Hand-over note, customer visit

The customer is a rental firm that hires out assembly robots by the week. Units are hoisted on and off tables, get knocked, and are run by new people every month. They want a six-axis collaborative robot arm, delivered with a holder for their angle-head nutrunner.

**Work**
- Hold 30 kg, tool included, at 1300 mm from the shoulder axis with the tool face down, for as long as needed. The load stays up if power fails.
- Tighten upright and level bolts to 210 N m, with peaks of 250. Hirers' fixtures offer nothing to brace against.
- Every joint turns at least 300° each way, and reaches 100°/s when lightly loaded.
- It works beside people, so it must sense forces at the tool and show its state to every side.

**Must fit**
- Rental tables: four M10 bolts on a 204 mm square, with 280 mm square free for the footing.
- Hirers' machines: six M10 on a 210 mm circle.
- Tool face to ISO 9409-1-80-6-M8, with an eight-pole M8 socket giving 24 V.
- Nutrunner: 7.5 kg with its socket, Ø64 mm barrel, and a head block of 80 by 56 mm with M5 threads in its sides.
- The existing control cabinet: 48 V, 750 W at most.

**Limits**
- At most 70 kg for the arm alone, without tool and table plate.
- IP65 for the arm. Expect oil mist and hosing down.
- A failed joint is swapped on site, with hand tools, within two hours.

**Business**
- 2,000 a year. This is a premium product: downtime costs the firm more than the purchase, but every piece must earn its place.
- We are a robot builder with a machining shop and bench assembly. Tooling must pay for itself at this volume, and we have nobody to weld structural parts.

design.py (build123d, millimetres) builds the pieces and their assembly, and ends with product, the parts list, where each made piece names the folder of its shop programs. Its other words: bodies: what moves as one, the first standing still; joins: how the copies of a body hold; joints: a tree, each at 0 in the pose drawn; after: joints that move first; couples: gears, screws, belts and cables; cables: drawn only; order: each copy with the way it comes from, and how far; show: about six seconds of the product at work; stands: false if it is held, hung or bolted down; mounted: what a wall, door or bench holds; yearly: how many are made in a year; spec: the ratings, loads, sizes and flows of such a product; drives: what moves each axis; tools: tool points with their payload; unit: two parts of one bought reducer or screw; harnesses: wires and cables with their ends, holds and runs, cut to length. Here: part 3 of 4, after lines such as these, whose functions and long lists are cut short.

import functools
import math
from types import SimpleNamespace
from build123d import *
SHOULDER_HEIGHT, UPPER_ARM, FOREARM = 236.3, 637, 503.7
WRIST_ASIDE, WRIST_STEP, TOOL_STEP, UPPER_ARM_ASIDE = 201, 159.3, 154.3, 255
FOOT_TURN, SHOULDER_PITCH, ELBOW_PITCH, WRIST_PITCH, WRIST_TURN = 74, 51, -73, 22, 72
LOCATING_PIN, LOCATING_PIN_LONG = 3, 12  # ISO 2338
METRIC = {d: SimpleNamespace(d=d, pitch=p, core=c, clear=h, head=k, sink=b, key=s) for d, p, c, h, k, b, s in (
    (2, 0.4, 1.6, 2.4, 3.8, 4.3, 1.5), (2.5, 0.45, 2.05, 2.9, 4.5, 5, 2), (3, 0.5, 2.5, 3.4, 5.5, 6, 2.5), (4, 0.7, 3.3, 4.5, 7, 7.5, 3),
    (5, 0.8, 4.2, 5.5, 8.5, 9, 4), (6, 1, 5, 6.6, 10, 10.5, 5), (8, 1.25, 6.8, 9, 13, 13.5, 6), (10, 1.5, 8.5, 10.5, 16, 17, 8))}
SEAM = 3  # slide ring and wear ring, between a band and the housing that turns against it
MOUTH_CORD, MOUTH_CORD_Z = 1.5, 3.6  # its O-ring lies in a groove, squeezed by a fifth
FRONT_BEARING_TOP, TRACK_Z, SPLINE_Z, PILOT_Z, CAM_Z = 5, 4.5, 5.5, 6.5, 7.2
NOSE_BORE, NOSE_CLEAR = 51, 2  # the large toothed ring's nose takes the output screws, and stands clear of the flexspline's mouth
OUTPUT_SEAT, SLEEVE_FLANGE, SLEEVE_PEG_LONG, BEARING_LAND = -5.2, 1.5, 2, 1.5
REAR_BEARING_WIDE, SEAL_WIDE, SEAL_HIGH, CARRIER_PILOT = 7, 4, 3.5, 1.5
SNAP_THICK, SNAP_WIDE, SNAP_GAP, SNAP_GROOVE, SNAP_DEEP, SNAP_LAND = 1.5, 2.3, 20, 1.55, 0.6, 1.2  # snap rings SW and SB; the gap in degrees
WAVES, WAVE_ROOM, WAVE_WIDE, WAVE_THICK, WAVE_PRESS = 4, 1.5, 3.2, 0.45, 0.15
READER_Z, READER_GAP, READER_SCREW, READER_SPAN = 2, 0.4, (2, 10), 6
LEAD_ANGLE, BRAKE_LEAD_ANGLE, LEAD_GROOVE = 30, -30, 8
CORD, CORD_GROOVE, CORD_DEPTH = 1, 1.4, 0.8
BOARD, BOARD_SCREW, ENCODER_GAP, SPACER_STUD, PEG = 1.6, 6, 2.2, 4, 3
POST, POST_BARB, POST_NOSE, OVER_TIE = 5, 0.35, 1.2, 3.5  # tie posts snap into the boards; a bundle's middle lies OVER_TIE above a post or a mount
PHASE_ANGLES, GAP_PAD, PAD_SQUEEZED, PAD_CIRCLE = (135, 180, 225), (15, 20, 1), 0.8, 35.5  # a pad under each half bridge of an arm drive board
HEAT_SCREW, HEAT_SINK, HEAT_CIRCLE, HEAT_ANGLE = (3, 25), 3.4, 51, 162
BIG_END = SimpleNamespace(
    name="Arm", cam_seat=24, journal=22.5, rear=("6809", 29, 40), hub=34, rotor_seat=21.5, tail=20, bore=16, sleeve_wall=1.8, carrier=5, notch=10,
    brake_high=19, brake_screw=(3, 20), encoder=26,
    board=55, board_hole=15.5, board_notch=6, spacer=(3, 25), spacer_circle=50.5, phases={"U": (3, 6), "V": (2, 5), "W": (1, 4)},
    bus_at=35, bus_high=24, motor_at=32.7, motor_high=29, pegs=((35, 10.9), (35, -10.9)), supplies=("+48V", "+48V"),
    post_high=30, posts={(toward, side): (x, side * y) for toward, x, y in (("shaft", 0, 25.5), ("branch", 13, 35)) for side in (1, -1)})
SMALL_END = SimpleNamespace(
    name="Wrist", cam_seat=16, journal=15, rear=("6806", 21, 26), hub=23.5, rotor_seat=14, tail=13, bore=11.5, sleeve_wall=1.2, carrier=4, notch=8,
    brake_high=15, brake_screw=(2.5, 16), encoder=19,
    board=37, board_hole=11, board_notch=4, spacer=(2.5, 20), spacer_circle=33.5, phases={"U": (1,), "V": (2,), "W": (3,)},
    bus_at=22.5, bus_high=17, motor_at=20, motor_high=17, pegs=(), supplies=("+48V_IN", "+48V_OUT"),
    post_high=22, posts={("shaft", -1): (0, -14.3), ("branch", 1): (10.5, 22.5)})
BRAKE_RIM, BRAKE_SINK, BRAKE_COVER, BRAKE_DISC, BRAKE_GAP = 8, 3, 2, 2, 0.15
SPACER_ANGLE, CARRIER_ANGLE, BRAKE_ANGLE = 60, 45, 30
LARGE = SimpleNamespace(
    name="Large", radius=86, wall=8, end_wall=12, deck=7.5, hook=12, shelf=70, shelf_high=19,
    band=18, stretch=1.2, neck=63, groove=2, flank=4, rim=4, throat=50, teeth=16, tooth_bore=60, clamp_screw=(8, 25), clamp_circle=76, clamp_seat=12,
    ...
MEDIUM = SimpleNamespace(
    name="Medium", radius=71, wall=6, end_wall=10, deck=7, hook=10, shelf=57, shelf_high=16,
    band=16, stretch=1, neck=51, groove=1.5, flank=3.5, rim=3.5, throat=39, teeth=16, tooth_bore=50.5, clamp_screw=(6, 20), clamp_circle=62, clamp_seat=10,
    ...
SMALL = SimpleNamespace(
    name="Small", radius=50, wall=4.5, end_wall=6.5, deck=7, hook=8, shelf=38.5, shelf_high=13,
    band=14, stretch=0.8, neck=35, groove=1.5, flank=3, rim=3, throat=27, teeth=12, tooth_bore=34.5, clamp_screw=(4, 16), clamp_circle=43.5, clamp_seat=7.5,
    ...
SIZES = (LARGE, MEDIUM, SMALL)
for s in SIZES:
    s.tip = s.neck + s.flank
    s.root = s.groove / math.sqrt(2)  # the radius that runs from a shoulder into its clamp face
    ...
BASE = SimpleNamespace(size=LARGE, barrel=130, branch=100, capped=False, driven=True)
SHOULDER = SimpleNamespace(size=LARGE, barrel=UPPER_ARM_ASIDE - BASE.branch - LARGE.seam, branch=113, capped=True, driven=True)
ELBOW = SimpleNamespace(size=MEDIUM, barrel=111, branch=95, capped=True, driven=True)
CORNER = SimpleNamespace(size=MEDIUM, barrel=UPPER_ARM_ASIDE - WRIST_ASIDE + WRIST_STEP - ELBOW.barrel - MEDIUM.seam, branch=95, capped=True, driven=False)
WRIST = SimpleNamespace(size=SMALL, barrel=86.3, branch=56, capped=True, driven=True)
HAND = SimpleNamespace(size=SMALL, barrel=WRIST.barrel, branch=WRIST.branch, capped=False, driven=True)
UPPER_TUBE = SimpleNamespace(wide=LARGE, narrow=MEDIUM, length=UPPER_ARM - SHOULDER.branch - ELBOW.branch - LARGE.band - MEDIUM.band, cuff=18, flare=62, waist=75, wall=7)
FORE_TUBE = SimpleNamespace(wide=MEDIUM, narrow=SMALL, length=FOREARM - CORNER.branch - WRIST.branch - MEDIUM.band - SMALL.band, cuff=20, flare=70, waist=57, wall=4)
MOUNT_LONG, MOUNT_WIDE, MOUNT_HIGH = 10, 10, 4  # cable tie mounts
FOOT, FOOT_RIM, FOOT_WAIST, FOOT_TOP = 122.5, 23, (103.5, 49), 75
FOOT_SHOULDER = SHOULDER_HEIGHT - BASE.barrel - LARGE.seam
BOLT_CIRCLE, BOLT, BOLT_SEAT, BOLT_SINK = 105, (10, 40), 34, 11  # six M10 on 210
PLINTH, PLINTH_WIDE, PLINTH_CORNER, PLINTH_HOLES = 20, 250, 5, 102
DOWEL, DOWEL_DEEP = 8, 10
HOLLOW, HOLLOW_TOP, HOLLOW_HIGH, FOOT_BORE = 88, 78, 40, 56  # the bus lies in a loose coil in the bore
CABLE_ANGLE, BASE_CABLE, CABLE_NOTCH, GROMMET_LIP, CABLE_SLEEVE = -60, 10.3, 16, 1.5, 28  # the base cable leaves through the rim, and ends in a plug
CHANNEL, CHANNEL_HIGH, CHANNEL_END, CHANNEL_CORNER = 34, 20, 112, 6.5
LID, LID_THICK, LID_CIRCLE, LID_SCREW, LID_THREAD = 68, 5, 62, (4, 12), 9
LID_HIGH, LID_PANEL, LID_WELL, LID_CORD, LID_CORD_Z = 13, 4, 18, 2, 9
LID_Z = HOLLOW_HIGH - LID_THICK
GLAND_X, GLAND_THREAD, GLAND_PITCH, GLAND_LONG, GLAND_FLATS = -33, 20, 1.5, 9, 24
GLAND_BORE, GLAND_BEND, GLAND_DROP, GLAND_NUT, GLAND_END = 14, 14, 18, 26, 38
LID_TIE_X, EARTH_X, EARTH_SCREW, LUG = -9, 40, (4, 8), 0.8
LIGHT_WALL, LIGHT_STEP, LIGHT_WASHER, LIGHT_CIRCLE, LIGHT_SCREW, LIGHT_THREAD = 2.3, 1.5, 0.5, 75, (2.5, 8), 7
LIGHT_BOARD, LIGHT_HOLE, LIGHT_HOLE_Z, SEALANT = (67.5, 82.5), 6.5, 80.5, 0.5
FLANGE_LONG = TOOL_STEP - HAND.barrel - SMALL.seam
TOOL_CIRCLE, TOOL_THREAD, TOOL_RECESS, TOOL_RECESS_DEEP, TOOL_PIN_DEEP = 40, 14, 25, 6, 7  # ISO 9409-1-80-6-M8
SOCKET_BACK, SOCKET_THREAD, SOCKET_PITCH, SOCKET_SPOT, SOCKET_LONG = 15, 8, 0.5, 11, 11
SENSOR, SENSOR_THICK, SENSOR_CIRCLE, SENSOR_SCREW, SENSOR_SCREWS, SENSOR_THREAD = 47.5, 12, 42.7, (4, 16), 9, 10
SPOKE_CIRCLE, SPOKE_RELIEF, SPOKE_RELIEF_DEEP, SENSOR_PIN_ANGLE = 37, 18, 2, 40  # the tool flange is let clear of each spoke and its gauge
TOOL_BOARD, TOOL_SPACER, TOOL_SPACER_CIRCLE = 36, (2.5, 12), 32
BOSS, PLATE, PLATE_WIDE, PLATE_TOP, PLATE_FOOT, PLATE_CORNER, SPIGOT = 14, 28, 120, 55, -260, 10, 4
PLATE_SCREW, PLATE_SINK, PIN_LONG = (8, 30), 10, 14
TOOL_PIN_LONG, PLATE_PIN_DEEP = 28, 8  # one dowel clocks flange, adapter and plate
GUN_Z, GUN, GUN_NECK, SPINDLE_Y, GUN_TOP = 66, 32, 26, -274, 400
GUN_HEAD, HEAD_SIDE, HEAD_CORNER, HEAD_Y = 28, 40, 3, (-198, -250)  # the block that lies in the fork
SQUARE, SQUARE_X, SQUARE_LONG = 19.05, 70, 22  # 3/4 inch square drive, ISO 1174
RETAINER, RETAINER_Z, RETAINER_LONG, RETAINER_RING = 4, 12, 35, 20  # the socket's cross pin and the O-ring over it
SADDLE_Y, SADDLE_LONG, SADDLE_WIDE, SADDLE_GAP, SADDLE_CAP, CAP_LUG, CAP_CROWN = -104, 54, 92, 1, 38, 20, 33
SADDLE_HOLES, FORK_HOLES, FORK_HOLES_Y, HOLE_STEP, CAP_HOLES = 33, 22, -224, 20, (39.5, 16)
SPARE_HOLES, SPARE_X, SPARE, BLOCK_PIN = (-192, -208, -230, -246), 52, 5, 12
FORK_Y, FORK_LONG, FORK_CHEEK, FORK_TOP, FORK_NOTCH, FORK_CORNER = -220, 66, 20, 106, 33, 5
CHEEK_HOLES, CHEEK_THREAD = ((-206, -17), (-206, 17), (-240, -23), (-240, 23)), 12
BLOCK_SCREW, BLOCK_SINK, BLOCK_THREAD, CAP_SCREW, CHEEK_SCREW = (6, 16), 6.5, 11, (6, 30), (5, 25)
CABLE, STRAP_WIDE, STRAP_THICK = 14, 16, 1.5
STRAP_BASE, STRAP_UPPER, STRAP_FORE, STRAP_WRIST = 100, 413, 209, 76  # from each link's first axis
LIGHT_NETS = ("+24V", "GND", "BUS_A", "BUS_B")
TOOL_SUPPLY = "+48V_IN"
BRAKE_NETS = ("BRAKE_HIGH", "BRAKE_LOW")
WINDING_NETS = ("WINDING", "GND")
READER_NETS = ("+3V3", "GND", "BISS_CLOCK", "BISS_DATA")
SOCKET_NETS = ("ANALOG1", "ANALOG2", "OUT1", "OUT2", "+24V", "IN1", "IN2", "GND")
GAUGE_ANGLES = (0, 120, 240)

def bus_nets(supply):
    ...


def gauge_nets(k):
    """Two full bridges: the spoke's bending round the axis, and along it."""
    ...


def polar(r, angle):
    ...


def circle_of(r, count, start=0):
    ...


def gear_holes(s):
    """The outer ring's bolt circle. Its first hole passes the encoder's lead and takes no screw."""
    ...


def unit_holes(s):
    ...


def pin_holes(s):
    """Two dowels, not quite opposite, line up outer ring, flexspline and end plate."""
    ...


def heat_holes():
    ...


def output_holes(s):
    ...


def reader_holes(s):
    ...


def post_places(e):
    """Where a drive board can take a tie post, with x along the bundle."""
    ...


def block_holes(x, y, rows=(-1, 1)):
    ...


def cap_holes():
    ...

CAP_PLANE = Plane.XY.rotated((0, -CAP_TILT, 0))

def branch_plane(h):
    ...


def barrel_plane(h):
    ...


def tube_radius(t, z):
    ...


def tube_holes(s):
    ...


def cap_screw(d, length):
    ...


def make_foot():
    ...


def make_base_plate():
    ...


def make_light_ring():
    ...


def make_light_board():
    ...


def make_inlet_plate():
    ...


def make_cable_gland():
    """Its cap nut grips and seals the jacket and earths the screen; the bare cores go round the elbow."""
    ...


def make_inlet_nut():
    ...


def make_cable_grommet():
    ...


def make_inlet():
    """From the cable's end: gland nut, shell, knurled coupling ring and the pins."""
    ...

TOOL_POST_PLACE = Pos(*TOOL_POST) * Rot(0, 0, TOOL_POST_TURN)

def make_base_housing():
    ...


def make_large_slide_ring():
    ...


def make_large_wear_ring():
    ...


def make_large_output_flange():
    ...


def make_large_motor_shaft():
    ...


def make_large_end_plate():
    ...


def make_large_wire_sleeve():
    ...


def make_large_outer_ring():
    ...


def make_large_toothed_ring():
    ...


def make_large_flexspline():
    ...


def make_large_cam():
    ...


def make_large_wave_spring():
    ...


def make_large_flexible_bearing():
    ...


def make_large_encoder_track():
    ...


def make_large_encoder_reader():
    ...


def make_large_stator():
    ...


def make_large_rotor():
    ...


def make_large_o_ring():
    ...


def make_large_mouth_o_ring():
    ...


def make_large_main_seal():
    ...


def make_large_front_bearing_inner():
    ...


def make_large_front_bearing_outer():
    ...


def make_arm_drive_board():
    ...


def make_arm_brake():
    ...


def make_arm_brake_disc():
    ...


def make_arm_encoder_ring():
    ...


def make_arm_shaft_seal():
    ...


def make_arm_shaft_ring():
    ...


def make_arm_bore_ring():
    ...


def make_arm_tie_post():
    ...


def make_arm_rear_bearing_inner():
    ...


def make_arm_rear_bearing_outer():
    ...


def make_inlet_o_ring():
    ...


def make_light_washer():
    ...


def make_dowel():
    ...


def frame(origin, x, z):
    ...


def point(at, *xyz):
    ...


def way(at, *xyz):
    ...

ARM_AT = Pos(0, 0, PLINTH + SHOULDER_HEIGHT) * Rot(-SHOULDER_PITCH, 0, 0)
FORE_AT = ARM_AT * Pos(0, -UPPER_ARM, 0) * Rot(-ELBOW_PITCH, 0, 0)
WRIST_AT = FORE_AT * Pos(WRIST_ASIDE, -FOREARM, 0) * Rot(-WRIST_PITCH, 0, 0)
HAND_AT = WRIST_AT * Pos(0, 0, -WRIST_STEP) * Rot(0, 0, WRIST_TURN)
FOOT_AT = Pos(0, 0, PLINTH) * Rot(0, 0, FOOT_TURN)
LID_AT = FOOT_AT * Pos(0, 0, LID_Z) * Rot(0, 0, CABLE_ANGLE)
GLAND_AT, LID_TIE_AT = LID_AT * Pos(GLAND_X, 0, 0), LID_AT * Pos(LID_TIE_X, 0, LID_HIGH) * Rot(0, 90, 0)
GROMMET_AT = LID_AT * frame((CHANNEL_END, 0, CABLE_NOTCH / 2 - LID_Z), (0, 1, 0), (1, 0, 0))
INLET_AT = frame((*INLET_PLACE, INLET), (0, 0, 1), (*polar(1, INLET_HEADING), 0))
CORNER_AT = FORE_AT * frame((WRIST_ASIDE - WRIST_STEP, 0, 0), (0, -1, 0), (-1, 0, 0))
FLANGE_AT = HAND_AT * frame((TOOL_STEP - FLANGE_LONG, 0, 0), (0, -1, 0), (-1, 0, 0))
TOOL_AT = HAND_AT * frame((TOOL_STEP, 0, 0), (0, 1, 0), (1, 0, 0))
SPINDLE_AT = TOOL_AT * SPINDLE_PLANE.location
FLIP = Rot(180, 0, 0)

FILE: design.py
# case: the link that carries the housing. out: the link that its output flange is clamped to.
JOINTS = [SimpleNamespace(name=name, piece=piece, housing=h, size=h.size, at=at, drive=at * Pos(0, 0, -h.barrel), case=case, out=out) for name, piece, h, case, out, at in (
    ("base", "Base housing", BASE, "turret", "foot", Pos(0, 0, PLINTH + SHOULDER_HEIGHT)),
    ("shoulder", "Shoulder housing", SHOULDER, "upper arm", "turret", ARM_AT * frame((UPPER_ARM_ASIDE, 0, 0), (0, -1, 0), (1, 0, 0))),
    ("elbow", "Elbow housing", ELBOW, "upper arm", "forearm", ARM_AT * frame((UPPER_ARM_ASIDE, -UPPER_ARM, 0), (0, 1, 0), (1, 0, 0))),
    ("wrist 1", "Wrist housing", WRIST, "forearm", "wrist link", FORE_AT * frame((WRIST_ASIDE - WRIST_STEP, -FOREARM, 0), (0, 1, 0), (-1, 0, 0))),
    ("wrist 2", "Wrist housing", WRIST, "wrist link", "hand link", WRIST_AT * Rot(0, 0, 180)),
    ("wrist 3", "Hand housing", HAND, "hand link", "tool", HAND_AT * frame((0, 0, 0), (0, 0, 1), (-1, 0, 0))))]
J1, J2, J3, J4, J5, J6 = JOINTS
for j in JOINTS:
    j.branch = j.at * branch_plane(j.housing).location
for j, at in zip(JOINTS, (FOOT_AT * Pos(0, 0, FOOT_SHOULDER), J1.branch, CORNER_AT * barrel_plane(CORNER).location, J5.branch, J6.branch, FLANGE_AT)):
    j.coupling, j.output = at, at * Pos(0, 0, j.size.seam)
CORNER_BRANCH = CORNER_AT * branch_plane(CORNER).location

PLACES, BODIES, JOINS = {}, {"foot": []}, []


def copy(piece, body, at):
    PLACES.setdefault(piece, []).append(at)
    BODIES.setdefault(body, []).append(f"{piece}-{len(PLACES[piece])}")
    return BODIES[body][-1]


def copies(piece, body, at, spots, z, turn=Rot(0, 0, 0)):
    return [copy(piece, body, at * Pos(x, y, z) * turn) for x, y in spots]


def put(what, at=None, side=(0, 0, 1), travel=60):
    step = {"put": [what] if isinstance(what, str) else list(what)}
    return step if at is None else {**step, "from": way(at, *side), "travel": travel}


def group(name, *steps):
    return {"group": name, "steps": list(steps)}


UP, DOWN = (0, 0, 1), (0, 0, -1)
# The bus is tied to a post beside each plug (1: in, -1: out), on its way to the shaft or to the branch
TIED = {j.name: (("shaft", 1), ("branch", -1)) if j in (J1, J2) else (("branch", 1), ("shaft", -1)) for j in JOINTS}


def build_motor(j, bearing, cup):
    """The end plate clamps the flexspline's rim first. Then the shaft goes in tail first from the output side, so that the wave generator enters the cup at its toothed mouth.
    A toothed ring with a nose comes after the shaft instead: a mandrel keeps the two concentric, and the shaft is turned slowly while the teeth slide together.
    Cam, bearings and brake hub are pressed on while the shaft's ends are free to be backed up."""
    s, e, at, long = j.size, j.size.end, j.drive, j.size.board_z + 30
    fixed = lambda owner, piece, z=0: copy(f"{owner.name} {piece}", j.case, at * Pos(0, 0, z))
    fast = lambda owner, piece, z=0: copy(f"{owner.name} {piece}", j.name + " rotor", at * Pos(0, 0, z))
    j.plate, j.stator, j.brake, seal = fixed(s, "end plate"), fixed(s, "stator"), fixed(s.brake, "brake", s.brake_z), copy(f"{e.name} shaft seal", j.case, at * Pos(0, 0, s.floor_z) * FLIP)
    shaft, cam, j.wave, j.rotor = fast(s, "motor shaft"), fast(s, "cam"), fast(s, "flexible bearing"), fast(s, "rotor")
    disc, code_ring = fast(s.brake, "brake disc", s.brake_z), fast(e, "encoder ring", s.encoder_z)
    front = fast(s, "front bearing inner", s.front_z), copy(f"{s.name} front bearing outer", j.out, j.output * Pos(0, 0, s.front_z))
    rear = fast(e, "rear bearing inner", s.rear_z), fixed(e, "rear bearing outer", s.rear_z)
    bore_ring, shaft_ring = fixed(e, "bore ring", s.rear_z - SNAP_THICK), fast(e, "shaft ring", s.rear_top)
    JOINS.extend([a, b, "press"] for a, b in ((seal, j.plate), (cam, shaft), (front[0], shaft), (rear[0], shaft), (disc, shaft)))
    JOINS.extend(([j.stator, j.plate, "glue"], [j.rotor, shaft, "glue"], [code_ring, shaft, "glue"], [bore_ring, j.plate, "snap"], [shaft_ring, shaft, "snap"]))
    plate = group(j.name + " plate", put(j.plate), put(rear, at, DOWN), put(bore_ring, at, DOWN)), put(f"@{j.name} plate", at, UP, long)
    screws = put(copies(f"{s.name} unit screw", j.case, at, unit_holes(s), s.floor_z - s.unit_screw[0] - 0.2), at, UP, long)
    generator = put(shaft), put((cam, j.wave), at, UP, long), put(front, at, DOWN)
    if s.nose:
        gear = *generator, *cup, *plate, group(j.name + " bearing", *bearing), put(f"@{j.name} bearing", at, DOWN, long), screws
    else:
        gear = *bearing, *cup, *plate, screws, group(j.name + " shaft", *generator), put(f"@{j.name} shaft", at, DOWN, long)
    return [
        *gear,
        *[put(c, at, UP, long) for c in (
            shaft_ring, seal, j.stator, j.rotor, fixed(s, "carrier"), copies(f"{s.name} carrier screw", j.case, at, circle_of(s.can_circle, 4, CARRIER_ANGLE), s.brake_z),
            (j.brake, disc), copies(f"{e.name} brake screw", j.case, at, circle_of(s.brake_circle, 3, BRAKE_ANGLE), s.brake_z + e.brake_high - BRAKE_SINK), code_ring)]]


def build_cooling(j):
    s, at = j.size, j.drive
    bridge, pads = copy("Heat bridge", j.case, at * Pos(0, 0, s.brake_z)), [copy("Gap pad", j.case, at * Rot(0, 0, angle) * Pos(PAD_CIRCLE, 0, s.board_z)) for angle in PHASE_ANGLES]
    JOINS.extend([pad, bridge, "glue"] for pad in pads)
    return [put(bridge, at), put(copies("Heat bridge screw", j.case, at, heat_holes(), s.board_z - PAD_SQUEEZED - HEAT_SINK), at), put(pads, at)]


def build_drive(j):
    """Gear, motor, brake, encoders and board, built as one unit on the bench. Where the race is a piece of its own, two of the bench's screws hold the toothed ring on it until the output flange goes on."""
    s, e, at, long = j.size, j.size.end, j.drive, j.size.board_z + 30
    fixed = lambda owner, piece, z=0: copy(f"{owner.name} {piece}", j.case, at * Pos(0, 0, z))
    slow = lambda piece, z=0: copy(f"{s.name} {piece}", j.out, j.output * Pos(0, 0, z))
    outer, main_seal, pins = fixed(s, "outer ring"), fixed(s, "main seal", s.ring_z + 1), copies("Locating pin", j.case, at, pin_holes(s), s.pin_z)
    j.flexspline, j.reader, j.board, j.toothed_ring = fixed(s, "flexspline"), fixed(s, "encoder reader"), fixed(e, "drive board", s.board_z), slow("toothed ring")
    j.posts = {key: copy(f"{e.name} tie post", j.case, at * Pos(0, 0, s.board_z + BOARD) * post_places(e)[key]) for key in TIED[j.name]}
    JOINS.extend([*[[c, outer, "press"] for c in (main_seal, *pins)], *[[post, j.board, "snap"] for post in j.posts.values()]])
    cord, *cup = [put(c, at, UP, long) for c in (fixed(s, "O-ring", s.rim_z - CORD_DEPTH / 2), j.flexspline, fixed(s, "O-ring", s.plate_z - CORD_DEPTH / 2))]
    race, teeth = (j.toothed_ring, []) if s.nose else (slow("inner race"), [put(j.toothed_ring, at, DOWN)])
    return group(
        j.name + " drive",
        *build_motor(j, [put([outer, race]), put(pins, at), put(main_seal, at, DOWN), *teeth, cord], cup),
        put(slow("encoder track"), at, DOWN), group(j.name + " output", put(slow("output flange")), put(slow("wire sleeve"), at), put(slow("wave spring", s.front_z - WAVE_ROOM), at, UP, long)),
        put(f"@{j.name} output", at, DOWN, long), put(copies(f"{s.name} output screw", j.out, j.output, output_holes(s), OUTPUT_SEAT, FLIP), at, DOWN),
        put(copies(f"{e.name} spacer", j.case, at, circle_of(e.spacer_circle, 3, SPACER_ANGLE), s.brake_z, Rot(0, 0, 30)), at), *(build_cooling(j) if e is BIG_END else []),
        put(j.board, at), put(copies(f"{e.name} board screw", j.case, at, circle_of(e.spacer_circle, 3, SPACER_ANGLE), s.board_z + BOARD), at), put(j.posts.values(), at),
        put(j.reader, at, (*polar(1, LEAD_ANGLE), 0)), put(copies("Reader screw", j.case, at, reader_holes(s), READER_Z, FLIP), at, DOWN))


def build_joint(j):
    """The drive goes into its housing from the output side."""
    s, at = j.size, j.drive
    j.shell, slide, wear = copy(j.piece, j.case, j.at), copy(f"{s.name} slide ring", j.case, at), copy(f"{s.name} wear ring", j.case, at * Pos(0, 0, -SEAM))
    cord = copy(f"{s.name} mouth O-ring", j.case, at * Pos(0, 0, MOUTH_CORD_Z))
    JOINS.extend(([slide, j.shell, "press"], [wear, slide, "glue"]))
    return group(j.name + " joint", put(j.shell), build_drive(j), put(f"@{j.name} drive", at, DOWN, s.board_z + 60),
                 put(copies(f"{s.name} gear screw", j.case, at, gear_holes(s)[1:], s.ring_z, FLIP), at, DOWN, 90),
                 group(j.name + " mouth", put(slide), put(wear, at, DOWN), {"put": [cord], "in_place": "opened"}), put(f"@{j.name} mouth", at, DOWN))  # stretched on


def build_clamp(s, body, at):
    sides = at, at * Rot(0, 0, 180)
    halves = [copy(f"{s.name} clamp half", body, side) for side in sides]
    screws = [copy(f"{s.name} clamp screw", body, side * Pos(s.clamp_circle, s.clamp_seat, s.band / 2) * Rot(-90, 0, 0)) for side in sides]
    return [*[put(c, side, (0, 1, 0), s.radius + 5) for c, side in zip(halves + screws, sides + sides)], {"put": [copy(f"{s.name} band", body, at)], "in_place": "opened"}]


MOUNTS = {}


def build_tube(name, t, body, wide_at, narrow_at):
    shell = copy(name, body, wide_at * Pos(0, 0, t.wide.band))
    steps, MOUNTS[name] = [put(shell)], []
    for s, at in ((t.wide, wide_at), (t.narrow, narrow_at)):
        mount_at = at * Pos(s.throat - 0.1, 0, s.mount_z)
        flange, mount = copy(f"{s.name} tube flange", body, at), copy("Tie mount", body, mount_at)
        pin = copy("Locating pin", body, at * Pos(s.tube_circle, 0, s.band + s.tube_web - LOCATING_PIN_LONG / 2))
        JOINS.extend(([pin, shell, "press"], [mount, flange, "glue"]))
        MOUNTS[name].append((mount, mount_at))
        steps += [put(c, at, DOWN) for c in (pin, flange, copies(f"{s.name} tube screw", body, at, tube_holes(s), s.band + s.tube_sink, FLIP), mount)]
    return group(name, *steps)


def build_cap(s, body, at, shell):
    at = at * CAP_PLANE.location
    gasket, lid = copy(f"{s.name} cap gasket", body, at), copy(f"{s.name} cap", body, at)
    JOINS.append([lid, shell, "snap"])
    return [put(gasket, at), put(lid, at)]


def build_foot():
    at, deck = FOOT_AT, FOOT_TOP + LIGHT_STEP
    one = lambda piece, z=0, at=at: copy(piece, "foot", at * Pos(0, 0, z))
    bolts, posts = circle_of(BOLT_CIRCLE, 6, 30), circle_of(LIGHT_CIRCLE, 4, 15)
    plate, pins = one("Base plate"), copies("Dowel", "foot", at, circle_of(BOLT_CIRCLE, 2), -PIN_LONG / 2)
    lid, MOUNTS["Inlet plate"] = one("Inlet plate", at=LID_AT), [(one("Tie mount", at=LID_TIE_AT), LID_TIE_AT)]
    mount = MOUNTS["Inlet plate"][0][0]
    JOINS.extend([["Light ring-1", "Foot-1", "glue"], [mount, lid, "glue"], *[[pin, plate, "press"] for pin in pins]])  # the light ring is bedded in sealant
    return [put(plate), put(pins, at),
            group("foot", put(one("Foot")),
                  group("inlet", put(lid), put(one("Cable gland", at=GLAND_AT), at, DOWN), put(one("Inlet nut", LID_PANEL, GLAND_AT), at), put(mount, at),
                        put(copies("Earth screw", "foot", LID_AT, [(EARTH_X, 0)], LID_HIGH + LUG), at), {"put": [one("Inlet O-ring", LID_CORD_Z, LID_AT)], "in_place": "opened"}),  # stretched on
                  put("@inlet", at, DOWN, 90), put(copies("Inlet screw", "foot", at, circle_of(LID_CIRCLE, 6, 30), LID_Z, FLIP), at, DOWN, 90),
                  put(one("Cable grommet", at=GROMMET_AT), at, DOWN)),
            put("@foot", at), put(one("Inlet", at=INLET_AT), at),
            put(copies("Light washer", "foot", at, posts, deck), at), put(one("Light board", deck + LIGHT_WASHER), at),
            put(copies("Light screw", "foot", at, posts, deck + LIGHT_WASHER + BOARD), at), put(one("Light ring"), at),
            put(copies("Foot bolt", "foot", at, bolts, BOLT_SEAT - BOLT_SINK), at, UP, 130)]


TOOL_BOARD_Z = -SENSOR_THICK - TOOL_SPACER[1] - BOARD
GAUGES_AT = [FLANGE_AT * Rot(0, 0, angle) * Pos(SPOKE_CIRCLE, 0, -SENSOR_THICK) for angle in GAUGE_ANGLES]
TOOL_POST_AT = FLANGE_AT * Pos(0, 0, TOOL_BOARD_Z + BOARD) * TOOL_POST_PLACE
SOCKET_AT = FLANGE_AT * Pos(SMALL.radius - 1, 0, SOCKET_BACK - FLANGE_LONG) * Rot(0, 90, 0)


def build_flange():
    at, feet = FLANGE_AT, circle_of(TOOL_SPACER_CIRCLE, 3, SPACER_ANGLE)
    sensor = copy("Sensor body", "tool", at)
    gauges = [copy("Strain gauge", "tool", place) for place in GAUGES_AT]
    board, post, cup = copy("Tool board", "tool", at * Pos(0, 0, TOOL_BOARD_Z)), copy("Wrist tie post", "tool", TOOL_POST_AT), copy("Tool flange", "tool", at)
    pin, MOUNTS["Tool board"] = copy("Locating pin", "tool", at * Pos(*polar(SENSOR_CIRCLE, SENSOR_PIN_ANGLE), -SENSOR_THICK - LOCATING_PIN_LONG / 2)), [(post, TOOL_POST_AT)]
    JOINS.extend([*[[gauge, sensor, "glue"] for gauge in gauges], [post, board, "snap"], [pin, cup, "press"]])
    return group("flange", put(sensor), put(gauges, at, DOWN), put(copies("Tool spacer", "tool", at, feet, -SENSOR_THICK, FLIP), at, DOWN),
                 group("tool board", put(board), put(post, at)), put("@tool board", at, DOWN), put(copies("Wrist board screw", "tool", at, feet, TOOL_BOARD_Z, FLIP), at, DOWN),
                 group("flange cup", put(cup), put(pin, at), put(copy("Tool socket", "tool", SOCKET_AT), SOCKET_AT)), put("@flange cup", at, DOWN),
                 put(copies("Sensor screw", "tool", at, circle_of(SENSOR_CIRCLE, SENSOR_SCREWS, 20), -SENSOR_SCREW[0] - 0.2), at))


GUN_PARTS = {"Nutrunner collar": ("aluminium", "brass", 120), "Nutrunner lamp": ("PC", "#f0dcec plastic", 20), "Nutrunner plug": ("brass", "brass", 90), "Nutrunner backshell": ("aluminium", "aluminium", 14)}


def build_tool():
    at = TOOL_AT
    one = lambda piece: copy(piece, "tool", at)
    pin, plate, saddle, fork, gun = copy("Tool dowel", "tool", at * Pos(-TOOL_CIRCLE, 0, -TOOL_PIN_DEEP)), one("Tool plate"), one("Saddle"), one("Fork"), one("Nutrunner")
    spindle, square = copy("Nutrunner spindle", "spindle", SPINDLE_AT), SPINDLE_AT * Pos(0, 0, SQUARE_X)
    pins = copies("Block pin", "tool", at, block_holes(SADDLE_HOLES, SADDLE_Y, [0]) + block_holes(FORK_HOLES, FORK_HOLES_Y, [0]), PLATE - BLOCK_PIN / 2)
    JOINS.extend([[pin, "Adapter-1", "press"], *[[p, plate, "press"] for p in pins]])
    cheek = HEAD_SIDE + FORK_CHEEK - CHEEK_SCREW[0] - 0.5
    return [put(pin, at), put(one("Adapter"), at),
            group("holder", put(plate), put(pins, at), put([saddle, fork], at, UP, 100),
                  put(copies("Block screw", "tool", at, block_holes(SADDLE_HOLES, SADDLE_Y) + block_holes(FORK_HOLES, FORK_HOLES_Y), BOSS + BLOCK_SINK, FLIP), at, DOWN)),
            put("@holder", at), put(copies("Plate screw", "tool", at, circle_of(TOOL_CIRCLE, 6, 30), PLATE - PLATE_SINK), at), {"put": [gun, spindle, *[copy(piece, "tool", at * frame((0, 0, GUN_Z), (1, 0, 0), (0, 1, 0))) for piece in GUN_PARTS]], "path": [way(at, 0, -14, 0), way(at, 0, 0, 120)]}, put(one("Saddle cap"), at),
            put(copies("Saddle screw", "tool", at, cap_holes(), GUN_Z + CAP_LUG), at),
            *[put([copy("Cheek screw", "tool", at * Pos(side * cheek, y, GUN_Z + z) * Rot(0, side * 90, 0)) for y, z in CHEEK_HOLES], at, (side, 0, 0), 20) for side in (1, -1)],
            put(copy("Impact socket", "spindle", square), square), put(copy("Socket pin", "spindle", square * Pos(-RETAINER_LONG / 2, 0, RETAINER_Z) * Rot(0, 90, 0)), square, (-1, 0, 0), 70),
            {"put": [copy("Socket ring", "spindle", square * Pos(0, 0, RETAINER_Z))], "in_place": "opened"}]  # stretched on


UPPER_STRAP_Z, FORE_STRAP_Z = STRAP_UPPER - SHOULDER.branch - LARGE.band, STRAP_FORE - CORNER.branch - MEDIUM.band
# piece, link, what it is drawn tight on, radius there, place (x toward the cable)
STRAPS = (("Wrist strap", "forearm", "Wrist housing-1", SMALL.radius, J4.at * Pos(0, 0, -STRAP_WRIST) * Rot(0, 0, -90)),
          ("Forearm strap", "forearm", "Forearm tube-1", tube_radius(FORE_TUBE, FORE_STRAP_Z), CORNER_BRANCH * Pos(0, 0, MEDIUM.band + FORE_STRAP_Z) * Rot(0, 0, 50)),
          ("Upper arm strap", "upper arm", "Upper arm tube-1", tube_radius(UPPER_TUBE, UPPER_STRAP_Z), J2.branch * Pos(0, 0, LARGE.band + UPPER_STRAP_Z) * Rot(0, 0, -40)),
          ("Base strap", "turret", "Base housing-1", LARGE.radius, J1.at * Pos(0, 0, -STRAP_BASE) * Rot(0, 0, 100)))
JOINS.extend([piece + "-1", on, "tie"] for piece, _, on, _, _ in STRAPS)  # wound tight and closed by hook and loop

ORDER = [
    *build_foot(),
    build_joint(J1), put("@base joint", J1.coupling), *build_clamp(LARGE, "foot", J1.coupling),
    build_joint(J2), put("@shoulder joint", J2.coupling), *build_clamp(LARGE, "turret", J2.coupling),
    build_tube("Upper arm tube", UPPER_TUBE, "upper arm", J2.branch, J3.branch), put("@Upper arm tube", J2.branch), *build_clamp(LARGE, "upper arm", J2.branch),
    build_joint(J3), put("@elbow joint", J3.branch, DOWN), *build_clamp(MEDIUM, "upper arm", J3.branch),
    put(copy("Corner housing", "forearm", CORNER_AT), J3.coupling, DOWN), *build_clamp(MEDIUM, "forearm", J3.coupling),
    build_tube("Forearm tube", FORE_TUBE, "forearm", CORNER_BRANCH, J4.branch), put("@Forearm tube", CORNER_BRANCH), *build_clamp(MEDIUM, "forearm", CORNER_BRANCH),
    build_joint(J4), put("@wrist 1 joint", J4.branch, DOWN), *build_clamp(SMALL, "forearm", J4.branch),
    build_joint(J5), put("@wrist 2 joint", J5.branch, DOWN), *build_clamp(SMALL, "wrist link", J5.branch),
    build_joint(J6), put("@wrist 3 joint", J6.branch, DOWN), *build_clamp(SMALL, "hand link", J6.branch),
    build_flange(), put("@flange", FLANGE_AT, DOWN), *build_clamp(SMALL, "tool", FLANGE_AT),
    *[step for j in (J2, J3, J4, J5) for step in build_cap(j.size, j.case, j.at, j.shell)], *build_cap(MEDIUM, "forearm", CORNER_AT, "Corner housing-1"),
    *build_tool(),
    *[{"put": [copy(piece, body, at)], "in_place": "wound"} for piece, body, _, _, at in STRAPS]]

# ================================================================ pieces
GRAPHITE, PALE_BLUE, ALUMINIUM, STEEL = "#77777a paint", "#8fbcdc plastic", "aluminium 6061-T6", "alloy steel 42CrMo4"
PIECES = {}


def thread(d, start, end, male=False, pitch=None):
    return {"male": male, "d": d, "pitch": pitch or METRIC[d].pitch, "from": list(start), "to": list(end)}


def made(name, material, finish):
    PIECES[name] = {"folder": name.lower().replace(" ", "_"), "material": material, "finish": finish}


def bought(name, what, material, finish, grams, threads=(), **more):
    PIECES[name] = {"bought": what, "material": material, "finish": finish, "grams": grams, **({"threads": threads} if threads else {}), **more}


SCREWS = {"Reader screw": READER_SCREW, "Earth screw": EARTH_SCREW, "Inlet screw": LID_SCREW, "Light screw": LIGHT_SCREW, "Foot bolt": BOLT, "Sensor screw": SENSOR_SCREW,
          "Plate screw": PLATE_SCREW, "Block screw": BLOCK_SCREW, "Saddle screw": CAP_SCREW, "Cheek screw": CHEEK_SCREW, "Heat bridge screw": HEAT_SCREW}
# grams of outer ring, inner race, toothed ring, flexspline, flexible bearing, cam, stator, rotor, encoder track
GRAMS = {"Large": (2150, None, 1220, 290, 490, 440, 1040, 600, 40), "Medium": (940, 420, 270, 190, 160, 95, 730, 380, 28), "Small": (290, 145, 105, 70, 40, 13, 180, 98, 17)}
for s in SIZES:
    n, g = s.name + " ", GRAMS[s.name]
    for piece, material, finish in (
            ("output flange", STEEL, "blackened steel"), ("motor shaft", STEEL, "steel"), ("end plate", ALUMINIUM, "aluminium"), ("carrier", ALUMINIUM, "aluminium"),
            ("wire sleeve", "acetal (POM)", "white plastic"), ("slide ring", ALUMINIUM, "black anodised aluminium"), ("wear ring", "stainless steel 304", "stainless steel"),
            ("clamp half", STEEL, "blackened steel"), ("band", "rubber NBR", "black rubber"), ("tube flange", ALUMINIUM, "aluminium"),
            ("cap", "PC", PALE_BLUE), ("cap gasket", "silicone", "#b4cfe2 rubber")):
        made(n + piece, material, finish)
    main, gear, motor = f"crossed roller bearing {2 * s.ring:g} mm", f"strain wave reducer set, hat type, size {s.gear}, {s.ratio}:1", f"frameless servo motor {2 * s.stator:g} mm, 48 V, {s.motor}, 10k thermistor in the winding"
    if s.nose:
        main = gear = f"{gear}, with its {main}"
        bought(n + "toothed ring", gear, "steel", "steel", g[2], [thread(s.output_screw[0], (*p, SPLINE_Z), (*p, s.cam_z - NOSE_CLEAR)) for p in output_holes(s)])
    else:
        bought(n + "toothed ring", gear, "steel", "steel", g[2])
        bought(n + "inner race", main, "steel", "steel", g[1], [thread(s.output_screw[0], (*p, s.race_z), (*p, s.rim_z - 1.5)) for p in output_holes(s)])
    bought(n + "outer ring", main, "steel", "steel", g[0], [*[thread(s.unit_screw[0], (*p, s.rim_z), (*p, s.rim_z - s.unit_screw[1] + 2)) for p in unit_holes(s)],
                                                            *[thread(READER_SCREW[0], (*p, s.ring_z), (*p, s.ring_z + 7)) for p in reader_holes(s)]])
    for piece, grams in zip(("flexspline", "flexible bearing", "cam"), g[3:6]):
        bought(n + piece, gear, "steel", "steel", grams)
    bought(n + "stator", motor, "steel", "copper", g[6])
    bought(n + "rotor", motor, "steel", "blackened steel", g[7])
    bought(n + "encoder track", f"absolute magnetic encoder track {2 * s.track:g} mm", "steel", "blackened steel", g[8])
    bought(n + "encoder reader", f"magnetic encoder read head for a {2 * s.track:g} mm track, 3.3 V, BiSS-C, with lead", "FR4", "green plastic", 4)
    for piece, share in (("inner", 0.35), ("outer", 0.65)):
        bought(n + "front bearing " + piece, f"ball bearing {s.front[0]}-2RS", "steel", "steel", round(share * s.front[2]))
    bought(n + "main seal", f"radial shaft seal {2 * s.neck:g}x{2 * (s.neck + SEAL_HIGH):g}x{SEAL_WIDE} NBR", "rubber NBR", "black rubber", 6)
    bought(n + "wave spring", f"wave spring washer for a {2 * s.front[1]:g} mm bearing bore, 80 N at {WAVE_ROOM} mm", "spring steel", "steel", round(0.07 * s.front[1], 1), flexible=True)
    for piece, share in ((" brake", 0.85), (" brake disc", 0.15)):
        bought(s.brake.name + piece, f"spring-applied brake {2 * s.brake.radius:g} mm, 48 V, {s.brake.torque} Nm", "steel", "zinc steel", round(share * s.brake.grams))
    PIECES[n + "O-ring"] = {"bought": f"ORING {2 * s.cord - CORD:g}x{CORD}"}
    PIECES[n + "mouth O-ring"] = {"bought": f"ORING {2 * s.mouth_cord - MOUTH_CORD:g}x{MOUTH_CORD}"}
    SCREWS.update({n + "output screw": s.output_screw, n + "gear screw": s.gear_screw, n + "unit screw": s.unit_screw, n + "carrier screw": s.carrier_screw, n + "clamp screw": s.clamp_screw,
                   n + "tube screw": s.tube_screw})
for e in (BIG_END, SMALL_END):
    n = e.name + " "
    for piece, share in (("inner", 0.35), ("outer", 0.65)):
        bought(n + "rear bearing " + piece, f"ball bearing {e.rear[0]}-2Z", "steel", "steel", round(share * e.rear[2]))
    bought(n + "encoder ring", f"magnetic code ring {2 * e.encoder:g} mm on a steel hub", "steel", "blackened steel", 20 if e is BIG_END else 10)
    bought(n + "shaft seal", f"radial shaft seal {2 * e.journal:g}x{2 * (e.journal + SEAL_HIGH):g}x{SEAL_WIDE} NBR", "rubber NBR", "black rubber", 3)
    bought(n + "shaft ring", f"snap ring for a shaft, SW {2 * e.journal:g}", "spring steel", "blackened steel", round(0.16 * e.journal, 1), flexible=True)
    bought(n + "bore ring", f"snap ring for a bore, SB {2 * e.rear[1]:g}", "spring steel", "blackened steel", round(0.16 * e.rear[1], 1), flexible=True)
    bought(n + "tie post", f"snap-in stand-off clip for a cable tie, {e.post_high} mm, with locating peg", "PA6", "white plastic", round(0.022 * e.post_high, 1))
    made(n + "drive board", "FR4", "green plastic")
    SCREWS.update({n + "brake screw": e.brake_screw, n + "board screw": (e.spacer[0], BOARD_SCREW)})
for name, (d, length) in (("Arm spacer", BIG_END.spacer), ("Wrist spacer", SMALL_END.spacer), ("Tool spacer", TOOL_SPACER)):
    bought(name, f"hexagon spacer M{d:g}x{length}, male-female", "brass", "brass", round(0.022 * d * d * length, 1), [thread(d, (0, 0, 0), (0, 0, -SPACER_STUD), True), thread(d, (0, 0, length), (0, 0, length - BOARD_SCREW))])
for name, (d, length) in SCREWS.items():
    PIECES[name] = {"bought": f"ISO4762 M{d:g}x{length}"}
PIECES.update({"Light washer": {"bought": "NYLON M2.5"}, "Dowel": {"bought": f"ISO2338 {DOWEL}x{PIN_LONG}"}, "Block pin": {"bought": f"ISO2338 {SPARE}x{BLOCK_PIN}"},
               "Tool dowel": {"bought": f"ISO2338 {DOWEL}x{TOOL_PIN_LONG}"}, "Locating pin": {"bought": f"ISO2338 {LOCATING_PIN}x{LOCATING_PIN_LONG}"}})
for name in ("Block screw", "Saddle screw", "Cheek screw"):
    PIECES[name]["finish"] = "zinc steel"
PIECES["Inlet O-ring"] = {"bought": f"ORING {2 * (FOOT_BORE - LID_CORD)}x{LID_CORD}"}
bought("Socket pin", f"retaining pin for an impact socket, {RETAINER}x{RETAINER_LONG}", "steel", "blackened steel", 3.4)
bought("Socket ring", f"retaining band for an impact socket's pin, {2 * RETAINER_RING - RETAINER}x{RETAINER}", "rubber NBR", "black rubber", 2)
for name in ("Base", "Shoulder", "Elbow", "Corner", "Wrist", "Hand"):
    made(name + " housing", "aluminium A356", GRAPHITE)
for name in ("Base plate", "Foot", "Upper arm tube", "Forearm tube", "Inlet plate", "Tool flange", "Heat bridge"):
    made(name, ALUMINIUM, "aluminium")
for name in ("Adapter", "Tool plate", "Saddle", "Saddle cap", "Fork"):
    made(name, ALUMINIUM, "nickel")
made("Sensor body", "aluminium 7075-T6", "aluminium")
made("Light ring", "PC", "#a8ffd8 plastic")
made("Light board", "FR4", "white plastic")
made("Tool board", "FR4", "green plastic")
bought("Inlet", "M23 hybrid cable plug, 4 poles of 20 A and earth, 8 signal poles, IP67, crimped", "brass", "nickel", 110)
bought("Cable gland", "EMC elbow cable gland M20x1.5, IP68, with panel seal", "brass", "nickel", 75, [thread(GLAND_THREAD, (0, 0, 0), (0, 0, GLAND_LONG), True, GLAND_PITCH)])
bought("Inlet nut", "lock nut M20x1.5", "brass", "nickel", 6, [thread(GLAND_THREAD, (0, 0, 0), (0, 0, 4), False, GLAND_PITCH)])
bought("Cable grommet", f"slit cable grommet for a {CABLE_NOTCH} mm slot", "rubber NBR", "black rubber", 2)
bought("Gap pad", "thermal gap pad 20x15x1, 3 W/mK, insulating, self-adhesive", "silicone", "#9aa7b8 rubber", 0.9)
bought("Tool socket", "M8 panel socket, 8 poles, female, IP67, with panel seal and leads", "brass", "black plastic", 5, [thread(SOCKET_THREAD, (0, 0, 0), (0, 0, -SOCKET_LONG), True, SOCKET_PITCH)])
bought("Strain gauge", "foil strain gauge, two full bridges, 1000 ohm, with leads", "PET", "#c98a2b plastic", 0.1)
bought("Tie mount", "adhesive cable tie mount", "PA6", "white plastic", 0.3)
bought("Nutrunner", "angle-head electric nutrunner with geared servo motor, 3/4 inch square drive (has its own controller)", "steel", "black paint", 6200,
       [thread(CHEEK_SCREW[0], (side * HEAD_SIDE, y, GUN_Z + z), (side * (HEAD_SIDE - CHEEK_THREAD), y, GUN_Z + z)) for side in (1, -1) for y, z in CHEEK_HOLES])
bought("Nutrunner spindle", PIECES["Nutrunner"]["bought"], "steel", "blackened steel", 300)
for name, words in GUN_PARTS.items():
    bought(name, PIECES["Nutrunner"]["bought"], *words)
bought("Impact socket", "impact socket 46 mm, 3/4 inch drive", "steel", "blackened steel", 720)
for name, *_ in STRAPS:
    bought(name, f"hook-and-loop cable strap {STRAP_WIDE} mm, {name.lower()[:-6]} length", "fabric", "black fabric", 8)


# ================================================================ wiring
BUS_COLOURS, SIGNAL_COLOURS = ("red", "red", "yellow", "black", "black", "green"), ("red", "black", "yellow", "green")
# free lengths of the motor's, its thermistor's, the brake's and the reader's leads
LEADS = {"Large": (102, 60, 56, 115), "Medium": (103, 60, 58, 110), "Small": (77, 70, 46, 90)}


def points(at, *spots):
    return [point(at, *spot) for spot in spots]


def plug(board, ref, **more):
    return {"board": board, "ref": ref, **more}


def lead(on, at, spot, out, pins, by="lead"):
    return {"on": on, "by": by, "at": point(at, *spot), "out": way(at, *out), "pins": {str(k): point(at * Pos(*spot), *pin) for k, pin in enumerate(pins, 1)}}


def signal_wires(nets, size, colours=SIGNAL_COLOURS, amps=0.05):
    return [[net, f"unit.{k}", f"board.{k}", f"{size} PTFE {colour}", amps] for k, (net, colour) in enumerate(zip(nets, colours), 1)]


def drive_harnesses(j):
    s, e, at, lengths = j.size, j.size.end, j.drive, LEADS[j.size.name]
    top, (size, across), edge = s.board_z + BOARD, s.motor_wire, e.board - 1
    crown, notch = top + e.motor_high, e.board - e.board_notch / 2 + 0.5
    arch, lean = (notch - e.motor_at) / 2, max(s.brake.radius + 4 - s.lead_circle, 0) / 9
    poles = [(phase, pin, colour, s.amps / len(pins)) for (phase, pins), colour in zip(e.phases.items(), ("brown", "black", "grey")) for pin in pins]
    harness = lambda name, after, unit, ref, run, wires: {"name": f"{j.name} {name}", "after": after, "ends": {"unit": unit, "board": plug(j.board, ref, after=j.reader if ref == "J5" else j.board, fitted_in_place=ref == "J5")},
                                                          "runs": [{"via": ["unit", *run, "board"], **({"cover": "shrink"} if ref == "J5" else {})}], "wires": wires}
    return [
        harness("motor leads", j.stator, lead(j.stator, at, (s.lead_circle, 0, s.stack_z + s.stack + s.turns), (lean, 0, 1), circle_of(0.52 * across / math.sin(math.pi / len(poles)), len(poles), 180)), "J3",
                [lengths[0], *points(at, (notch, 0, top), (notch, 0, crown), (notch - arch, 0, crown + arch))],
                [["PHASE_" + phase, f"unit.{k}", f"board.{pin}", f"{size} PTFE {colour}", amps] for k, (phase, pin, colour, amps) in enumerate(poles, 1)]),
        harness("thermistor leads", j.stator, lead(j.stator, at, (s.lead_circle + 1, e.notch / 2 - 1, s.stack_z + s.stack + s.turns), (lean, 0, 1), ((-0.4, 0), (0.4, 0))), "J6",
                [lengths[1], *points(at, (edge, e.board_notch - 1.5, top), (edge - 2, e.board_notch + 1, top + 11))], signal_wires(WINDING_NETS, "AWG28", ("white", "blue"))),
        harness("brake leads", j.board, lead(j.brake, at, (*polar(s.brake.radius, BRAKE_LEAD_ANGLE), s.brake_z + 5), (*polar(1, BRAKE_LEAD_ANGLE), 0), ((0, 0, -0.5), (0, 0, 0.5))), "J4",
                [lengths[2], *points(at, (*polar(edge - 1, BRAKE_LEAD_ANGLE), top), (*polar(edge - 3, BRAKE_LEAD_ANGLE + 5), top + 13))],
                signal_wires(BRAKE_NETS, "AWG26", amps=0.32)),
        # Sealant fills the hole round the reader's lead, holds it clear of the housing's shelf, and shuts the motor's room off from the joint's mouth.
        {"holds": {"sealant": {"by": "glue", "on": j.plate, "at": point(at, *polar(s.gear_circle - 0.3, LEAD_ANGLE), s.floor_z - 2), "along": way(at, *UP)}}} |
        harness("encoder lead", j.reader, lead(j.reader, at, (*gear_holes(s)[0], s.ring_z), UP, circle_of(0.6, 4)), "J5",
                [s.floor_z - 2 - s.ring_z, "sealant", lengths[3], *points(at, (*polar(max(s.can + 2, edge), LEAD_ANGLE), s.brake_z), (*polar(edge, LEAD_ANGLE), top), (*polar(edge - 5, LEAD_ANGLE), top + 13))],
                signal_wires(READER_NETS, "AWG28"))]


def post_tie(j, toward, side):
    """The tie on the post beside a bus plug."""
    e = j.size.end
    return {"tie": j.posts[toward, side], "at": point(j.drive, *e.posts[toward, side], j.size.board_z + BOARD + e.post_high + OVER_TIE), "along": way(j.drive, *((0, -side, 0) if toward == "shaft" else (1, 0, 0)))}


def mount_ties(piece):
    return [{"tie": mount, "at": point(at, -MOUNT_HIGH - OVER_TIE, 0, 0), "along": way(at, 0, 0, 1 - 2 * k)} for k, (mount, at) in enumerate(MOUNTS[piece])]


def tool_tie():
    (post, at), = MOUNTS["Tool board"]
    return {"tie": post, "at": point(at, 0, 0, SMALL_END.post_high + OVER_TIE), "along": way(at, -1, 0, 0)}


def coil(at, r, angles, heights):
    """A loose turn of the bus round a joint's axis, which winds and unwinds as the joint turns."""
    return points(at, *[(*polar(r, angles[0] + k * (angles[1] - angles[0]) / 4), heights[0] + k * (heights[1] - heights[0]) / 4) for k in range(5)])


def through_shaft(j):
    """From a post down the sleeve to the output."""
    s = j.size
    return points(j.drive, (0, 0, s.board_z + s.end.post_high / 2), (0, 0, s.board_z - 5), (0, 0, s.front_z))


def through_branch(j, side):
    """From a post past the motor's plug to the housing's branch."""
    r, top = j.size.end.bus_at, j.size.board_z + BOARD + j.size.end.bus_high
    return points(j.drive, (1.4 * r, side * 0.6 * r, top + 0.2 * r), (j.housing.branch, 0, j.housing.barrel))


def bus_wires(size, amps, start="+48V", end="+48V"):
    """Fine-stranded wires that lie loose and slide on each other where they pass a joint. Only the RS-485 pair is twisted there, by itself."""
    nets = bus_nets(start if start == end else f"{start}>{end}")
    return [[net, f"a.{k}", f"b.{k}", f"{'AWG24' if 'BUS' in net else size} PTFE flex {colour}", 0.05 if "BUS" in net else amps / 2] for k, (net, colour) in enumerate(zip(nets, BUS_COLOURS), 1)]


def onward(j, to, run, size, amps):
    """The bus from one board to the next. run: free lengths, points and ties in turn."""
    # The hand housing has no cap: its two links are tied and plugged in before the drive goes into it.
    first = J6.posts["shaft", -1] if j in (J5, J6) else f"@{j.name} joint"
    near = {"after": "@wrist 3 joint"} if j is J5 else {}
    far = {} if j in (J5, J6) else {"after": f"@{to.name} joint"}
    ties = [item for item in run if isinstance(item, dict)]
    holds = {f"tie {k}": {**tie, **({} if "mount" in tie["tie"] else far if k else near)} for k, tie in enumerate(ties)}
    runs = [["a"]]
    for item in run:
        runs[-1].append(f"tie {ties.index(item)}" if item in ties else item)
        runs += [runs[-1][-1:]] if item in ties else []
    runs[-1].append("b")
    still = range(1 if j is J2 else 2, len(ties))
    return {"name": f"bus from {j.name}", "after": first, "ends": {"a": plug(j.board, "J2", **near), "b": plug(to.board if to else "Tool board-1", "J1", **far)}, "holds": holds,
            "runs": [{"via": via, "cover": "twisted"} if k in still else via for k, via in enumerate(runs)],
            "wires": bus_wires(size, amps, j.size.end.supplies[1], to.size.end.supplies[0] if to else TOOL_SUPPLY)}


def inlet_harness():
    """The plug's poles 1 to 6 are the bus, 7 to 10 the light's own fused 24 V and its pair, and 11 is earth. The jacket ends in the gland.
    The cable is glanded, tied and earthed on the loose inlet plate, which then goes into the foot with it."""
    wires = [*bus_wires("AWG16", 15.6), *[[net, f"a.{k + 6}", f"light.{k}", "AWG28 PTFE " + colour, 0.3] for k, (net, colour) in enumerate(zip(LIGHT_NETS, ("orange", "blue", "white", "brown")), 1)],
             ["PE", "a.11", "earth.1", "AWG16 PTFE flex green-yellow"]]
    cores = [[net, str(k), str(k), f"{wire.split()[-1]} {wire.split()[0]}", *amps] for k, (net, _, _, wire, *amps) in enumerate(wires, 1)]
    on = lambda at, z: {"at": point(at, 0, 0, z), "along": way(at, *UP)}
    outlet, wall = GLAND_AT * frame((0, 0, -GLAND_DROP), (0, 1, 0), (1, 0, 0)), FOOT - CHANNEL_END
    tie, = mount_ties("Inlet plate")
    return {"name": "bus from inlet", "after": tie["tie"], "wires": wires,
            "cables": [{"kind": "5xAWG16 + 1x2xAWG24 + 2x2xAWG28 screened hybrid cable, each pair twisted and screened, light grey", "d": BASE_CABLE, "from": "plug", "to": "a", "cores": cores}],
            "ends": {"plug": {"on": "Inlet-1", "by": "mould", "at": point(INLET_AT, 0, 0, 0), "out": way(INLET_AT, *DOWN), "after": "Inlet-1"}, "a": {"on": "Cable gland-1", "by": "strip", **on(outlet, GLAND_NUT)},
                     "b": plug(J1.board, "J1", after="@base joint", fitted_in_place=True), "light": plug("Light board-1", "J1", after="Light board-1"),
                     "earth": {"on": "Earth screw-1", "by": "ring M4", "at": point(LID_AT, EARTH_X, 0, LID_HIGH), "out": way(LID_AT, -0.6, 0.8, 0), "row": list(UP)}},
            "holds": {"grommet": {"by": "Cable grommet-1", "after": "Cable grommet-1", **on(GROMMET_AT, wall / 2)}, "sleeve a": on(GROMMET_AT, wall + CABLE_SLEEVE), "sleeve b": on(INLET_AT, -CABLE_SLEEVE),
                      "tie a": tie, "tie b": {**post_tie(J1, "shaft", 1), "after": "@base joint"},
                      "wall": {"by": "glue", "on": "Foot-1", "after": "Light board-1", "at": point(FOOT_AT, FOOT_BORE - 1.2, 0, LIGHT_HOLE_Z - 18), "along": list(UP)}},
            "runs": [["a", 125, "grommet"], {"via": ["grommet", wall / 2 + CABLE_SLEEVE, "sleeve a"], "cover": "blue shrink"}, ["sleeve a", 225, [205, 125, 12], "sleeve b"],
                     {"via": ["sleeve b", CABLE_SLEEVE, "plug"], "cover": "blue shrink"},
                     ["a", 80, *points(GLAND_AT, (4, 0, 4 - GLAND_DROP), (0, 0, GLAND_LONG - 3)), "tie a"],
                     ["tie a", 420, *coil(LID_AT, 34, (-30, -230), (26, 42)), *through_shaft(J1)[::-1], "tie b", 15, "b"],
                     ["tie a", 75, point(FOOT_AT, FOOT_BORE - 14, 0, LID_Z + LID_HIGH + 2), "wall", 36, point(FOOT_AT, FOOT_BORE, 0, LIGHT_HOLE_Z), "light"], ["tie a", 68, point(LID_AT, 14, 24, LID_HIGH + 5), "earth"]]}


UPPER_TIES, FORE_TIES = mount_ties("Upper arm tube"), mount_ties("Forearm tube")
HARNESSES = [
    *[harness for j in JOINTS for harness in drive_harnesses(j)],
    inlet_harness(),
    onward(J1, J2, [20, post_tie(J1, "branch", -1), 338, *through_branch(J1, -1), *through_shaft(J2)[::-1], post_tie(J2, "shaft", 1), 15], "AWG18", 13),
    onward(J2, J3, [20, post_tie(J2, "branch", -1), 150, through_branch(J2, -1)[0], UPPER_TIES[0], 418, UPPER_TIES[1], 135, through_branch(J3, 1)[0], post_tie(J3, "branch", 1), 20], "AWG18", 10),
    onward(J3, J4, [15, post_tie(J3, "shaft", -1), 345, *through_shaft(J3), point(CORNER_AT, 25, 0, -40), FORE_TIES[0], 335, FORE_TIES[1], 88, post_tie(J4, "branch", 1), 15], "AWG18", 7),
    *[onward(j, to, [12.5, post_tie(j, "shaft", -1), 230, *through_shaft(j), *through_branch(to, 1)[:0:-1], post_tie(to, "branch", 1), 16], "AWG22", amps) for j, to, amps in ((J4, J5, 5), (J5, J6, 3.5))],
    # The coil in the sensor's throat also lets the tool flange stand a hand's width off, to be plugged in and tied.
    onward(J6, None, [12.5, post_tie(J6, "shaft", -1), 260, *through_shaft(J6), *coil(FLANGE_AT, 19, (-110, 100), (-11, 0)), tool_tie(), 17], "AWG24", 1.2),
    *[{"name": f"gauge {k + 1} leads", "after": "@tool board", "runs": [["unit", 22, "board"]], "wires": signal_wires(gauge_nets(k), "AWG30", (*SIGNAL_COLOURS, "white", "blue")),
       "ends": {"unit": lead(f"Strain gauge-{k + 1}", at, (-2.5, 0, -0.3), DOWN, [(0, y - 2.5) for y in range(6)]), "board": plug("Tool board-1", f"J{k + 3}")}} for k, at in enumerate(GAUGES_AT)],
    {"name": "tool socket leads", "after": "Tool board-1", "runs": [["unit", 78, point(FLANGE_AT, 14, 18, -37), "board"]], "wires": signal_wires(SOCKET_NETS, "AWG26", ("white", "brown", "green", "yellow", "grey", "pink", "blue", "red"), 0.6),
     "ends": {"unit": lead("Tool socket-1", SOCKET_AT, (0, 0, -SOCKET_LONG), DOWN, [*circle_of(2, 7), (0, 0)]), "board": plug("Tool board-1", "J2", fitted_in_place=True)}}]


def cable_way(body, at, *spots):
    return [[body, point(at, *spot), way(at, *heading)] for spot, heading in spots]


def under_strap(strap, heading):
    _, body, _, r, at = strap
    return cable_way(body, at, ((r + CABLE / 2, 0, 0), heading))


# The nutrunner's own cable is strapped to the outside of the arm. It has slack for the bolting work, not for the joints' whole turns,
# and goes on from the base strap, where it ends here, to the nutrunner's controller
CABLES = [{"d": CABLE, "finish": "black rubber", "through": [
    *cable_way("tool", TOOL_AT, ((0, GUN_TOP, GUN_Z), (0, 1, 0)), ((-40, GUN_TOP + 95, 52), (-1, 0, -0.4)), ((-75, 393, 20), (0, -1, -0.3))),
    *cable_way("hand link", TOOL_AT, ((-75, 258, -76), (0, -0.65, -0.75))),
    *cable_way("wrist link", WRIST_AT, ((42, -48, 30), (-1, -0.1, 0)), ((-35, -20, 57), (-1, 0.4, 0.15))),
    *under_strap(STRAPS[0], (0, 0.6, 0.8)),
    *cable_way("forearm", FORE_AT, ((102, -440, 28), (0, 1, -0.5)), ((104, -335, 2), (0, 1, 0.1))),
    *under_strap(STRAPS[1], (0, 0.6, -0.8)),
    *cable_way("forearm", FORE_AT, ((40, -182, 76), (-1, 0.2, 0)), ((-28, -175, 5), (0, 0.1, -1)), ((40, -140, -80), (1, 0.45, -0.35))),
    *cable_way("upper arm", Pos(0, 0, PLINTH), ((150, -350, 578), (0.35, 1, 0))),
    *under_strap(STRAPS[2], (0, -0.4, -0.9)),
    *cable_way("upper arm", Pos(0, 0, PLINTH), ((225, -50, 440), (0, 0.65, -0.75))),
    *cable_way("turret", Pos(0, 0, PLINTH), ((150, 105, 260), (-0.8, 0.15, -0.55)), ((20, 108, 190), (-0.8, -0.1, -0.6))),
    *under_strap(STRAPS[3], DOWN)]}]

# On both bolts wrist 3 stands parallel to wrist 1 and the nutrunner lies along wrist 2, so that the spindle is square to all three.
SQUARED = -WRIST_TURN
SHOW = [{"move": dict(zip([j.name for j in JOINTS] + ["spindle"], angles)), "seconds": seconds} for seconds, *angles in (
    (0.6, 0, -4, 7, 3, SQUARED, 0, 0), (0.3, 0, 0, 0, 0, SQUARED, 0, 0), (0.5, 0, 0, 0, 0, SQUARED, 0, 360), (0.3, 0, -4, 7, 3, SQUARED, 0, 360),
    (1.9, 180, 0, 0, 0, SQUARED, -90, 360), (0.7, 180, 16.5, -11.5, -85, SQUARED, 0, 360), (0.3, 180, 20.5, -10, -79.5, SQUARED, 0, 360), (0.5, 180, 20.5, -10, -79.5, SQUARED, 0, 720),
    (0.3, 180, 16.5, -11.5, -85, SQUARED, 0, 720), (1.9, 360, 0, 0, 0, 0, 0, 720))]


def placed(name, piece):
    return [place * piece for place in PLACES[name]]


if __name__ == "__main__":
    assembly = Compound(children=[
        *placed("Base plate", make_base_plate()),  # Base plate

        *placed("Dowel", make_dowel()),  # Dowel
        *placed("Foot", make_foot()),  # Foot
        *placed("Inlet plate", make_inlet_plate()),  # Inlet plate
        *placed("Inlet", make_inlet()),  # Inlet
        *placed("Cable gland", make_cable_gland()),  # Cable gland
        *placed("Cable grommet", make_cable_grommet()),  # Cable grommet
        *placed("Inlet nut", make_inlet_nut()),  # Inlet nut
        *placed("Earth screw", cap_screw(*SCREWS["Earth screw"])),  # Earth screw
        *placed("Inlet O-ring", make_inlet_o_ring()),  # Inlet O-ring
        *placed("Inlet screw", cap_screw(*SCREWS["Inlet screw"])),  # Inlet screw
        *placed("Light washer", make_light_washer()),  # Light washer
        *placed("Light board", make_light_board()),  # Light board
        *placed("Light screw", cap_screw(*SCREWS["Light screw"])),  # Light screw
        *placed("Light ring", make_light_ring()),  # Light ring
        *placed("Foot bolt", cap_screw(*SCREWS["Foot bolt"])),  # Foot bolt
        *placed("Base housing", make_base_housing()),  # Base housing
        *placed("Large slide ring", make_large_slide_ring()),  # Large slide ring
        *placed("Large wear ring", make_large_wear_ring()),  # Large wear ring
        *placed("Large mouth O-ring", make_large_mouth_o_ring()),  # Large mouth O-ring
        *placed("Large outer ring", make_large_outer_ring()),  # Large outer ring
        *placed("Large main seal", make_large_main_seal()),  # Large main seal
        *placed("Large end plate", make_large_end_plate()),  # Large end plate
        *placed("Arm shaft seal", make_arm_shaft_seal()),  # Arm shaft seal
        *placed("Large flexspline", make_large_flexspline()),  # Large flexspline
        *placed("Large stator", make_large_stator()),  # Large stator
        *placed("Large encoder reader", make_large_encoder_reader()),  # Large encoder reader
        *placed("Arm brake", make_arm_brake()),  # Arm brake
        *placed("Arm drive board", make_arm_drive_board()),  # Arm drive board
        *placed("Large motor shaft", make_large_motor_shaft()),  # Large motor shaft
        *placed("Large cam", make_large_cam()),  # Large cam
        *placed("Large wave spring", make_large_wave_spring()),  # Large wave spring
        *placed("Large flexible bearing", make_large_flexible_bearing()),  # Large flexible bearing
        *placed("Large rotor", make_large_rotor()),  # Large rotor
        *placed("Arm brake disc", make_arm_brake_disc()),  # Arm brake disc
        *placed("Arm encoder ring", make_arm_encoder_ring()),  # Arm encoder ring
        *placed("Large output flange", make_large_output_flange()),  # Large output flange
        *placed("Large wire sleeve", make_large_wire_sleeve()),  # Large wire sleeve
        *placed("Large toothed ring", make_large_toothed_ring()),  # Large toothed ring
        *placed("Large front bearing inner", make_large_front_bearing_inner()),  # Large front bearing inner
        *placed("Large front bearing outer", make_large_front_bearing_outer()),  # Large front bearing outer
        *placed("Arm rear bearing inner", make_arm_rear_bearing_inner()),  # Arm rear bearing inner
        *placed("Arm rear bearing outer", make_arm_rear_bearing_outer()),  # Arm rear bearing outer
        *placed("Large encoder track", make_large_encoder_track()),  # Large encoder track
        *placed("Large output screw", cap_screw(*SCREWS["Large output screw"])),  # Large output screw
        *placed("Large O-ring", make_large_o_ring()),  # Large O-ring
        *placed("Arm shaft ring", make_arm_shaft_ring()),  # Arm shaft ring
        *placed("Arm bore ring", make_arm_bore_ring()),  # Arm bore ring
        *placed("Arm tie post", make_arm_tie_post()),  # Arm tie post
